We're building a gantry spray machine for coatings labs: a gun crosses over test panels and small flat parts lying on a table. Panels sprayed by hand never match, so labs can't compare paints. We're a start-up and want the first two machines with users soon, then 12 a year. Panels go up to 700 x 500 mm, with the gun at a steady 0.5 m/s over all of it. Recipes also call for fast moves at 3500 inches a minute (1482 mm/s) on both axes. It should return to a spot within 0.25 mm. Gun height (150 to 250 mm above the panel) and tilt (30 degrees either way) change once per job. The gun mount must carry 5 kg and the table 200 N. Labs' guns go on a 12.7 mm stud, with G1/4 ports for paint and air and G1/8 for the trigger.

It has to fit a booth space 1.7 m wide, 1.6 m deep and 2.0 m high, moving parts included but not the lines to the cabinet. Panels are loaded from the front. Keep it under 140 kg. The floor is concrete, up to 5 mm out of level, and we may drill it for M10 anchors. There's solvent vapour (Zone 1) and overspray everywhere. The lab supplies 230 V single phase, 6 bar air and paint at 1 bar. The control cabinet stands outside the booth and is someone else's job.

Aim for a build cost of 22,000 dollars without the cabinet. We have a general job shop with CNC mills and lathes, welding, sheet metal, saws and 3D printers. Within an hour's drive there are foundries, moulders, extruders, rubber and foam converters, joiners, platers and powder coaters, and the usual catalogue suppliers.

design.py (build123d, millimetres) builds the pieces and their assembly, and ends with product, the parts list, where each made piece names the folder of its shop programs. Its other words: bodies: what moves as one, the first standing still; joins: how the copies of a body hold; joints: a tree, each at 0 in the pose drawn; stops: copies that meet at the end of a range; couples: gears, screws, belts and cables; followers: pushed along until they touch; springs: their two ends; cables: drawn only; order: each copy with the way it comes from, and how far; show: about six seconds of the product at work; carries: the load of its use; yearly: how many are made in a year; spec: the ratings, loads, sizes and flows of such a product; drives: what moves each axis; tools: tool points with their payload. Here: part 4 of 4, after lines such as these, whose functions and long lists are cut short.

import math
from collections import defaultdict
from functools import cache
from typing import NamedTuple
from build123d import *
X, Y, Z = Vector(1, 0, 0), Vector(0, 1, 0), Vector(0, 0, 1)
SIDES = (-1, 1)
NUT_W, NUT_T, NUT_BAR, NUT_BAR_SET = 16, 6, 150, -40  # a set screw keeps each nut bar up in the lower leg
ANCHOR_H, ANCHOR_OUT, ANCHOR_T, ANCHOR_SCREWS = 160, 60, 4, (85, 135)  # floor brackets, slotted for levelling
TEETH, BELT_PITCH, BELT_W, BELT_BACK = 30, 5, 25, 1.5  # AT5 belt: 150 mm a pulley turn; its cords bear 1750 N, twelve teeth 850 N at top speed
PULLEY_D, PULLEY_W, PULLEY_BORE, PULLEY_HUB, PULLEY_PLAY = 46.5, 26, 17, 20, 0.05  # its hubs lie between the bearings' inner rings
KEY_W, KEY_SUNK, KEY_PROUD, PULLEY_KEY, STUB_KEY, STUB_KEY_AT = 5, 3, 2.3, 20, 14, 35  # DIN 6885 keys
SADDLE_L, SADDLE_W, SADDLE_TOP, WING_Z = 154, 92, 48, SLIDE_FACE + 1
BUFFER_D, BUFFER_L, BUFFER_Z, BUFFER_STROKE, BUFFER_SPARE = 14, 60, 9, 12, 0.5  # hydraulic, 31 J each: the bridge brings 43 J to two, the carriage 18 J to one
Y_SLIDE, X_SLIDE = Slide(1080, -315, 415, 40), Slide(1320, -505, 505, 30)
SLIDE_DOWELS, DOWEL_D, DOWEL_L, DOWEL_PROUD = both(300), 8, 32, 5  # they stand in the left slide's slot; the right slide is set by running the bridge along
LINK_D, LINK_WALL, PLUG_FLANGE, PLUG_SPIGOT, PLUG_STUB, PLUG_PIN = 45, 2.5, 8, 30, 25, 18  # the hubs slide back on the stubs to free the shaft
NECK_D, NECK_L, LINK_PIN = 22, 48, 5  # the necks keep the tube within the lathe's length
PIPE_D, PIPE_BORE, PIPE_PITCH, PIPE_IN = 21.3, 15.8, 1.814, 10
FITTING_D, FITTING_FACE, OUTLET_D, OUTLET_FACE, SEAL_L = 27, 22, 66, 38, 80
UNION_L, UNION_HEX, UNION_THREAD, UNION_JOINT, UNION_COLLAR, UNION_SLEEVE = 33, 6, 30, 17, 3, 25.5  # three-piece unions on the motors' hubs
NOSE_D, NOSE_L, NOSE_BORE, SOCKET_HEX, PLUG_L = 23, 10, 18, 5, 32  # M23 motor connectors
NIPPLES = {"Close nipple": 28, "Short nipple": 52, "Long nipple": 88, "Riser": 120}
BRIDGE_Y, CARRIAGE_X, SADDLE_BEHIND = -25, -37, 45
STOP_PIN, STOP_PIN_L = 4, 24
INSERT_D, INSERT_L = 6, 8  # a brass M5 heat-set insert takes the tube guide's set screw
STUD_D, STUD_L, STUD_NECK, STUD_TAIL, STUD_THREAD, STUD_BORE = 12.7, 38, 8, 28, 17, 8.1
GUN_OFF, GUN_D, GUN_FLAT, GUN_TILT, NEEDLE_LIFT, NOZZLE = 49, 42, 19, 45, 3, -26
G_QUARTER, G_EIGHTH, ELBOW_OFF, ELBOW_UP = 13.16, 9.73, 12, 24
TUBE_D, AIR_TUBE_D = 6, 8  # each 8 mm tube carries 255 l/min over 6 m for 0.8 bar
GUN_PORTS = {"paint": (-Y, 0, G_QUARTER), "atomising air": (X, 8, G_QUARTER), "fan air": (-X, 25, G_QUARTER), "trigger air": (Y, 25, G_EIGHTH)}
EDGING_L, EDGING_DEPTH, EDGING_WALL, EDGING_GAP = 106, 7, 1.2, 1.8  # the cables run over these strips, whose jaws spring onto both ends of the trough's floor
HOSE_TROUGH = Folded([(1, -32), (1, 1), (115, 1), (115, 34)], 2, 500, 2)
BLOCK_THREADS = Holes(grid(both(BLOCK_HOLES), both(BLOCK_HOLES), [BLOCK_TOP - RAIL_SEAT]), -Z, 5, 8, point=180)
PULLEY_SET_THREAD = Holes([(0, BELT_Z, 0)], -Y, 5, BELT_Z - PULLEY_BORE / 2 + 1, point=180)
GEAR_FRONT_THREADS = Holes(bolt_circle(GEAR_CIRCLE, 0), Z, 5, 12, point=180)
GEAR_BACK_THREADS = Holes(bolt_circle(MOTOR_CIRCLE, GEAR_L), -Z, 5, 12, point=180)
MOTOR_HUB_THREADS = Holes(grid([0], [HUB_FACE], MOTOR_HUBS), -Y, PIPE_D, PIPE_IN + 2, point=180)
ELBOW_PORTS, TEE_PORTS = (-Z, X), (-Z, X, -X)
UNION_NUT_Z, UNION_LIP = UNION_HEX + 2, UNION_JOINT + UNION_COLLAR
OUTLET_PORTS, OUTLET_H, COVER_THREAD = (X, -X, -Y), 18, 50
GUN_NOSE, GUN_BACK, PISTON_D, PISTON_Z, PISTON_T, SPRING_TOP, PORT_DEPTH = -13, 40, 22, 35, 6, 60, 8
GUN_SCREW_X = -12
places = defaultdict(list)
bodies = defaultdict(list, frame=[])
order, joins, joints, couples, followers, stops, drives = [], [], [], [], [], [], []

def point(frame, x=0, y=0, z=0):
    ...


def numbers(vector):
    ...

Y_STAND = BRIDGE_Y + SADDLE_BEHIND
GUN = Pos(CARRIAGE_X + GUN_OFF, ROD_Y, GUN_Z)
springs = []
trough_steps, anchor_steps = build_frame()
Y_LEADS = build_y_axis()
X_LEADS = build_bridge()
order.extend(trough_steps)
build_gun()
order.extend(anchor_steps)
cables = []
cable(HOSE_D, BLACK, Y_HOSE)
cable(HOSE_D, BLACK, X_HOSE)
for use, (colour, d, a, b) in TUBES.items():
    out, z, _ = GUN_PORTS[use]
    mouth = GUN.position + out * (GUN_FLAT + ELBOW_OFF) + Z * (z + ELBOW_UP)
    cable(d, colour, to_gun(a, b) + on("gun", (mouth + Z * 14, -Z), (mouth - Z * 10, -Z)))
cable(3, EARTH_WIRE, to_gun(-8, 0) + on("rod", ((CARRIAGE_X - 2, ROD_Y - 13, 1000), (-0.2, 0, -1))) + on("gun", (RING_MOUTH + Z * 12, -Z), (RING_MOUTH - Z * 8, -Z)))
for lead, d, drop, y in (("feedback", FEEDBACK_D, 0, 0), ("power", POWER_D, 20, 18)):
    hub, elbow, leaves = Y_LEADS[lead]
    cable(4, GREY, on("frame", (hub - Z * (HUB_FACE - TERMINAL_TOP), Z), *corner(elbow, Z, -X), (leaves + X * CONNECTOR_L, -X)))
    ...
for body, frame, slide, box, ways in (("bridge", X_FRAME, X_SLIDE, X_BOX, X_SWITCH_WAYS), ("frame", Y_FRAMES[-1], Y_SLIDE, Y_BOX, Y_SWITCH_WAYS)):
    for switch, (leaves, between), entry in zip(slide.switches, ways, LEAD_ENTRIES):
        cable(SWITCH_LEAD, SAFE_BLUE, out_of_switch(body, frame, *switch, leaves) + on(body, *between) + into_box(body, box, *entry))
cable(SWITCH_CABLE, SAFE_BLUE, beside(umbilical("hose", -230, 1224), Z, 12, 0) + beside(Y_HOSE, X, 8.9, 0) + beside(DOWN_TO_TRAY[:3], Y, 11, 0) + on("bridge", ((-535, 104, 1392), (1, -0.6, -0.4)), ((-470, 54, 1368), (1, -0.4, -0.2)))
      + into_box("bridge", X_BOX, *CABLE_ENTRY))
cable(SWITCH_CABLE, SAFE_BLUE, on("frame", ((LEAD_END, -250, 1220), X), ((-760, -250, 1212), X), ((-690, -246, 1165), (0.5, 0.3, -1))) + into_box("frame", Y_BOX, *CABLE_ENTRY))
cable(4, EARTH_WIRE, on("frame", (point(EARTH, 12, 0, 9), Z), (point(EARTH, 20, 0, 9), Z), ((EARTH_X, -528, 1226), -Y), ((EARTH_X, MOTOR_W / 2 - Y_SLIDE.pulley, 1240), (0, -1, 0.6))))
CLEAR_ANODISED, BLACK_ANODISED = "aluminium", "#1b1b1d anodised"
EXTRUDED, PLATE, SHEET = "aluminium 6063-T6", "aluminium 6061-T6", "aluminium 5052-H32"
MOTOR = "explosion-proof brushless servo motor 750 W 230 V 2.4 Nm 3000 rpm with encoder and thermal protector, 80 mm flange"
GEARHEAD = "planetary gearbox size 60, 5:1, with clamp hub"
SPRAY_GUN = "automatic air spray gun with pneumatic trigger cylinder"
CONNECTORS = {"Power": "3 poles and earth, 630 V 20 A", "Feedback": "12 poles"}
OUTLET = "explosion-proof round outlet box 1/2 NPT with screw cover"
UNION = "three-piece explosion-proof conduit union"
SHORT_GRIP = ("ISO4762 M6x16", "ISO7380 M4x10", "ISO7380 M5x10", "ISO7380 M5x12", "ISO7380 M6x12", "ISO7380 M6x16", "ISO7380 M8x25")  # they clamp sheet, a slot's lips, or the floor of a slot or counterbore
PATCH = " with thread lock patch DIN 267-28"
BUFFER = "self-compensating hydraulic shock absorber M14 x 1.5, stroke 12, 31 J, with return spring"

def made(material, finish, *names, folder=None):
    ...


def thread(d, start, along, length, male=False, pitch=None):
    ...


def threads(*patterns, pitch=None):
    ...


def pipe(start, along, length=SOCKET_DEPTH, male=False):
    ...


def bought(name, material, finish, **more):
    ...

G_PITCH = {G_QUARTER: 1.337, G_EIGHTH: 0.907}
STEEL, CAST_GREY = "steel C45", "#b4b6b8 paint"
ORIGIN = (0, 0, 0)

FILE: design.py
pieces = {
    **made(EXTRUDED, CLEAR_ANODISED, "Lower leg", "Upper leg", "Cross rail", "Side rail", "Post", "Top rail", "Top side rail", "Long brace", "Short brace", "Bearer", "Table bar", "Table rung",
           "Y housing", "X housing", "Bridge support", "Carriage plate"),
    **made(PLATE, CLEAR_ANODISED, "Joining strip", "End plate", "Saddle", "Stop block", "Bore cap", "Gearhead adapter", "Link tube", "Bridge bracket", "Junction box"),
    **made(PLATE, CLEAR_ANODISED, "Bright end block", folder="end_block"),
    **made(PLATE, BLACK_ANODISED, "Black end block", folder="end_block"),
    **made(PLATE, BLACK_ANODISED, "Right table bracket", "Left table bracket", "Belt holder", "Belt clamp", "Rod clamp", "Hose clamp", "Cable clamp", "Lead clamp"),
    **made(SHEET, CLEAR_ANODISED, "Hose tray", "Hose trough", "Belt shim", "Box lid"),
    **made("foam", "black foam", "Box gasket"),
    **made("acetal (POM)", "black plastic", "Tube guide"),
    **made(SHEET, BLACK_ANODISED, "Hose mast", "Hose arm"),
    **made("mild steel S235", "zinc steel", "Foot plate", "Nut bar", "Switch flag"),
    **made("stainless steel 303", "stainless steel", "Drive shaft", "Idler shaft", "Link plug", "Gun stud"),
    **made("alloy steel 42CrMo4", "chrome", "Gun rod"),
    **made("MDF", "MDF", "Table board"),
    **made("FR4", "green plastic", "Switch board"),
    **{name: {"bought": name + PATCH * (name in SHORT_GRIP), "finish": "zinc steel" if " M8" in name or name == "ISO7380 M5x8" else "blackened steel"} for name in places if name.startswith("ISO")},
    "Thin nut": {"bought": "ISO4035 M8"}, "Lock nut": {"bought": "ISO7040 M8"}, "Washer": {"bought": "ISO7089 M8"}, "Wave washer": {"bought": "DIN137 M8"},
    "Slide dowel": {"bought": f"ISO2338 {DOWEL_D}x{DOWEL_L}"}, "Stop pin": {"bought": f"ISO2338 {STOP_PIN}x{STOP_PIN_L}"},
    "Switch gland": {"bought": "GLAND M12"}, "Cable gland": {"bought": "GLAND M12"}, "Sealing washer": {"bought": "NYLON M6"}, "Guide insert": {"bought": f"INSERT M5x{INSERT_L}"},
    "Link pin": bought(f"spring pin ISO 8752 {LINK_PIN} x {LINK_D}", "stainless spring steel 301", "stainless steel"),
    "Safety washer": bought("ribbed safety washer 8.4 x 13 x 1.2", "spring steel", "zinc steel"),
    "Bearing inner ring": {"bought": "BEARING 6002"}, "Bearing outer ring": {"bought": "BEARING 6002"},
    **{f"Slot nut M{d}": bought(f"serrated T-slot nut M{d}, " + ("slot 8, with sprung ball" if d > 4 else "slot 6"), STEEL, "zinc steel", threads=[thread(d, ORIGIN, -Z, NUT_T if d > 4 else 3)]) for d in (4, 6, 8)},
    "End clip": bought("T-slot end fastener plate, slot 8", STEEL, "zinc steel"),
    "Gusset": bought("T-slot corner gusset 58 x 58 x 38, die-cast", "aluminium A380", CLEAR_ANODISED),
    "Floor bracket": bought(f"floor anchor bracket {ANCHOR_H} x {ANCHOR_OUT} for profile 40", "mild steel S235", "zinc steel"),
    "Cable tie": bought("cable tie 4.8", "PA6", "black plastic", flexible=True),
    "Edge strip": bought(f"push-on edge protector strip for {HOSE_TROUGH.t} mm sheet, {EDGING_L} long", "LDPE", "black plastic", flexible=True),
    "Profile cap": bought("push-in end cap for profile 40 x 40", "PA6", "black plastic"),
    "Ring terminal": bought("crimp ring terminal M8, 2.5 mm2", "copper", "tin"),
    "Earth lug": bought("earth lug M8, 6 mm2", "copper", "tin"),
    **{f"{axis} guide rail": bought(f"profile guide rail size 20 x {slide.rail:g}", "bearing steel 100Cr6", "steel") for axis, slide in (("X", X_SLIDE), ("Y", Y_SLIDE))},
    "Ball block": bought("linear guide ball block size 20 with wipers and lubricator", "bearing steel 100Cr6", "steel", grams=240, threads=threads(BLOCK_THREADS)),
    **{f"{axis} belt": bought(f"open-ended toothed belt AT5 x {BELT_W} x {4 * slide.pulley + TEETH * BELT_PITCH - SADDLE_L - 10:.0f}, steel cord", "TPU", "black rubber", flexible=True, grams=round(slide.pulley / 3))
       for axis, slide in (("X", X_SLIDE), ("Y", Y_SLIDE))},
    "Circlip": bought("internal circlip DIN 472 32 x 1.2", "spring steel", "blackened steel", flexible=True),
    "Pulley key": bought(f"parallel key DIN 6885 A 5 x 5 x {PULLEY_KEY}", STEEL, "steel"),
    "Stub key": bought(f"parallel key DIN 6885 A 5 x 5 x {STUB_KEY}", STEEL, "steel"),
    "Pulley": bought(f"flanged timing pulley AT5, {TEETH} teeth, for a {BELT_W} mm belt, bore {PULLEY_BORE} H7 with keyway and M5 thread", PLATE, CLEAR_ANODISED, threads=threads(PULLEY_SET_THREAD)),
    "Buffer": bought(BUFFER, STEEL, "blackened steel", threads=[thread(BUFFER_D, ORIGIN, -Z, BUFFER_L, True)]),
    "Buffer rod": bought(BUFFER, "stainless steel 420", "stainless steel"),
    "Switch": bought("inductive proximity sensor 12 x 8 x 40, range 4 mm, NAMUR 8.2 V, Ex ia for zones 0 and 1", "zinc", "dark grey paint", grams=25),
    "Coupling": bought("backlash-free jaw coupling size 14, 30 x 35, keyed clamp hubs 14/14, 16 Nm rated, 32 Nm peak", PLATE, "steel", grams=50),
    "Gearhead case": bought(GEARHEAD, STEEL, "#77797a paint", grams=800, threads=threads(GEAR_FRONT_THREADS, GEAR_BACK_THREADS)),
    "Gearhead output": bought(GEARHEAD, STEEL, "steel", grams=260),
    "Gearhead input": bought(GEARHEAD, STEEL, "steel", grams=140),
    "Motor case": bought(MOTOR, PLATE, "black paint", grams=3200, threads=threads(MOTOR_HUB_THREADS, pitch=PIPE_PITCH)),
    "Motor rotor": bought(MOTOR, STEEL, "steel", grams=1000),
    **{name: bought(f"rigid conduit nipple 1/2 NPT x {length}", EXTRUDED, CLEAR_ANODISED, threads=[pipe(ORIGIN, Z, male=True), pipe(Z * length, -Z, male=True)]) for name, length in NIPPLES.items()},
    "Elbow": bought("conduit elbow 1/2 NPT", "aluminium A356", CAST_GREY, grams=60, threads=[pipe(out * FITTING_FACE, -out) for out in ELBOW_PORTS]),
    "Tee": bought("conduit tee 1/2 NPT", "aluminium A356", CAST_GREY, grams=80, threads=[pipe(out * FITTING_FACE, -out) for out in TEE_PORTS]),
    "Outlet box": bought(OUTLET, "aluminium A356", CAST_GREY, threads=[pipe(out * OUTLET_FACE, -out) for out in OUTLET_PORTS]),
    "Outlet cover": bought(OUTLET, "aluminium A356", CAST_GREY),
    "Union end": bought(f"{UNION}, male end 1/2 NPT", STEEL, "blackened steel", threads=[pipe(ORIGIN, -Z, PIPE_IN, True), thread(UNION_THREAD, Z * UNION_JOINT, -Z, UNION_JOINT - UNION_HEX, True, 1.5)]),
    "Union sleeve": bought(f"{UNION}, female end 1/2 NPT", STEEL, "blackened steel", threads=[pipe(Z * UNION_L, -Z)]),
    "Union nut": bought(f"{UNION}, nut M{UNION_THREAD} x 1.5", STEEL, "blackened steel", threads=[thread(UNION_THREAD, Z * UNION_NUT_Z, Z, UNION_LIP - UNION_NUT_Z, pitch=1.5)]),
    "Sealing fitting": bought("conduit sealing fitting 1/2 NPT", "aluminium A356", CAST_GREY, threads=[pipe(ORIGIN, Z), pipe(Z * SEAL_L, -Z)]),
    **{f"{lead} socket": bought(f"flameproof M23 socket 1/2 NPT, {poles}", "zinc", "nickel", grams=45, threads=[pipe(ORIGIN, -Z, PIPE_IN, True), thread(NOSE_D, Z * SOCKET_HEX, Z, NOSE_L, True, 1)])
       for lead, poles in CONNECTORS.items()},
    **{f"{lead} plug": bought(f"flameproof M23 plug, {poles}", "zinc", "black paint", grams=55, threads=[thread(NOSE_D, ORIGIN, Z, NOSE_L, pitch=1)]) for lead, poles in CONNECTORS.items()},
    "Gun body": bought(SPRAY_GUN, PLATE, "#3f9a3a paint", grams=330, threads=[
        *[thread(d, out * GUN_FLAT + Z * z, -out, PORT_DEPTH + 1, pitch=G_PITCH[d]) for out, z, d in GUN_PORTS.values()], thread(5, (GUN_SCREW_X, STUD_D / 2, 0), Y, 11)]),
    "Gun bonnet": bought(SPRAY_GUN, PLATE, "#3f9a3a paint", grams=60),
    "Air cap": bought(SPRAY_GUN, "brass C360", "brass"),
    "Gun needle": bought(SPRAY_GUN, "stainless steel 303", "stainless steel"),
    "Gun spring": bought(SPRAY_GUN, "stainless spring steel 301", "stainless steel", grams=5),
    **{name: bought(f"push-in swivel elbow {size} for {tube} mm tube", "stainless steel 316", "stainless steel", threads=[thread(d, ORIGIN, -Z, PORT_DEPTH, True, G_PITCH[d])])
       for name, size, d, tube in (("Paint elbow", "G1/4", G_QUARTER, TUBE_D), ("Air elbow", "G1/4", G_QUARTER, AIR_TUBE_D), ("Trigger elbow", "G1/8", G_EIGHTH, TUBE_D))},
}

SOFT_LIMIT, PASS_STEP = 5, 140  # the controller turns back this far inside the limit switches
PASS_LEFT, PASS_RIGHT = (limit - side * (X_SLIDE.overtravel + SOFT_LIMIT) - CARRIAGE_X for side, limit in zip(SIDES, (X_SLIDE.low, X_SLIDE.high)))
FIRST_PASS = Y_SLIDE.low + Y_SLIDE.overtravel + SOFT_LIMIT - Y_STAND
show = [{"move": {"X": PASS_LEFT, "Y": FIRST_PASS}, "seconds": 0.8}]
for k in range(3):
    show += [
        {"move": {"X": PASS_LEFT if k % 2 else PASS_RIGHT, "trigger": NEEDLE_LIFT}, "seconds": 1.15},
        {"move": {"Y": FIRST_PASS + (k + 1) * PASS_STEP, "trigger": 0}, "seconds": 0.45},
    ]
show += [{"move": {"X": 0, "Y": 300, "height": 120, "tilt": 30}, "seconds": 0.9}, {"move": {"Y": 0, "height": 0, "tilt": 0}, "seconds": 0.7}]

product = {
    "name": "Horizontal gantry spray painter",
    "yearly": 12,
    "pieces": pieces,
    "bodies": dict(bodies),
    "joins": joins,
    "joints": joints,
    "stops": stops,
    "couples": couples,
    "followers": followers,
    "drives": drives,
    "springs": springs,
    "tools": [{"on": "Gun stud-1", "at": numbers(point(GUN, z=NOZZLE)), "payload_kg": 5}],
    "cables": cables,
    "order": order,
    "show": show,
    "carries": [{"on": ["Table board-1"], "newtons": 200}],
    "spec": {
        "grams": 110500,
        "volts": 230,
        "flows": [{"of": "paint", "bar": 1, "in": numbers(point(GUN, 0, -GUN_FLAT - ELBOW_OFF, ELBOW_UP - 14)), "out": numbers(point(GUN, z=NOZZLE + 0.5)),
                   "open": {"trigger": NEEDLE_LIFT}, "shut": {"trigger": 0}, "bore": 1}],
    },
}
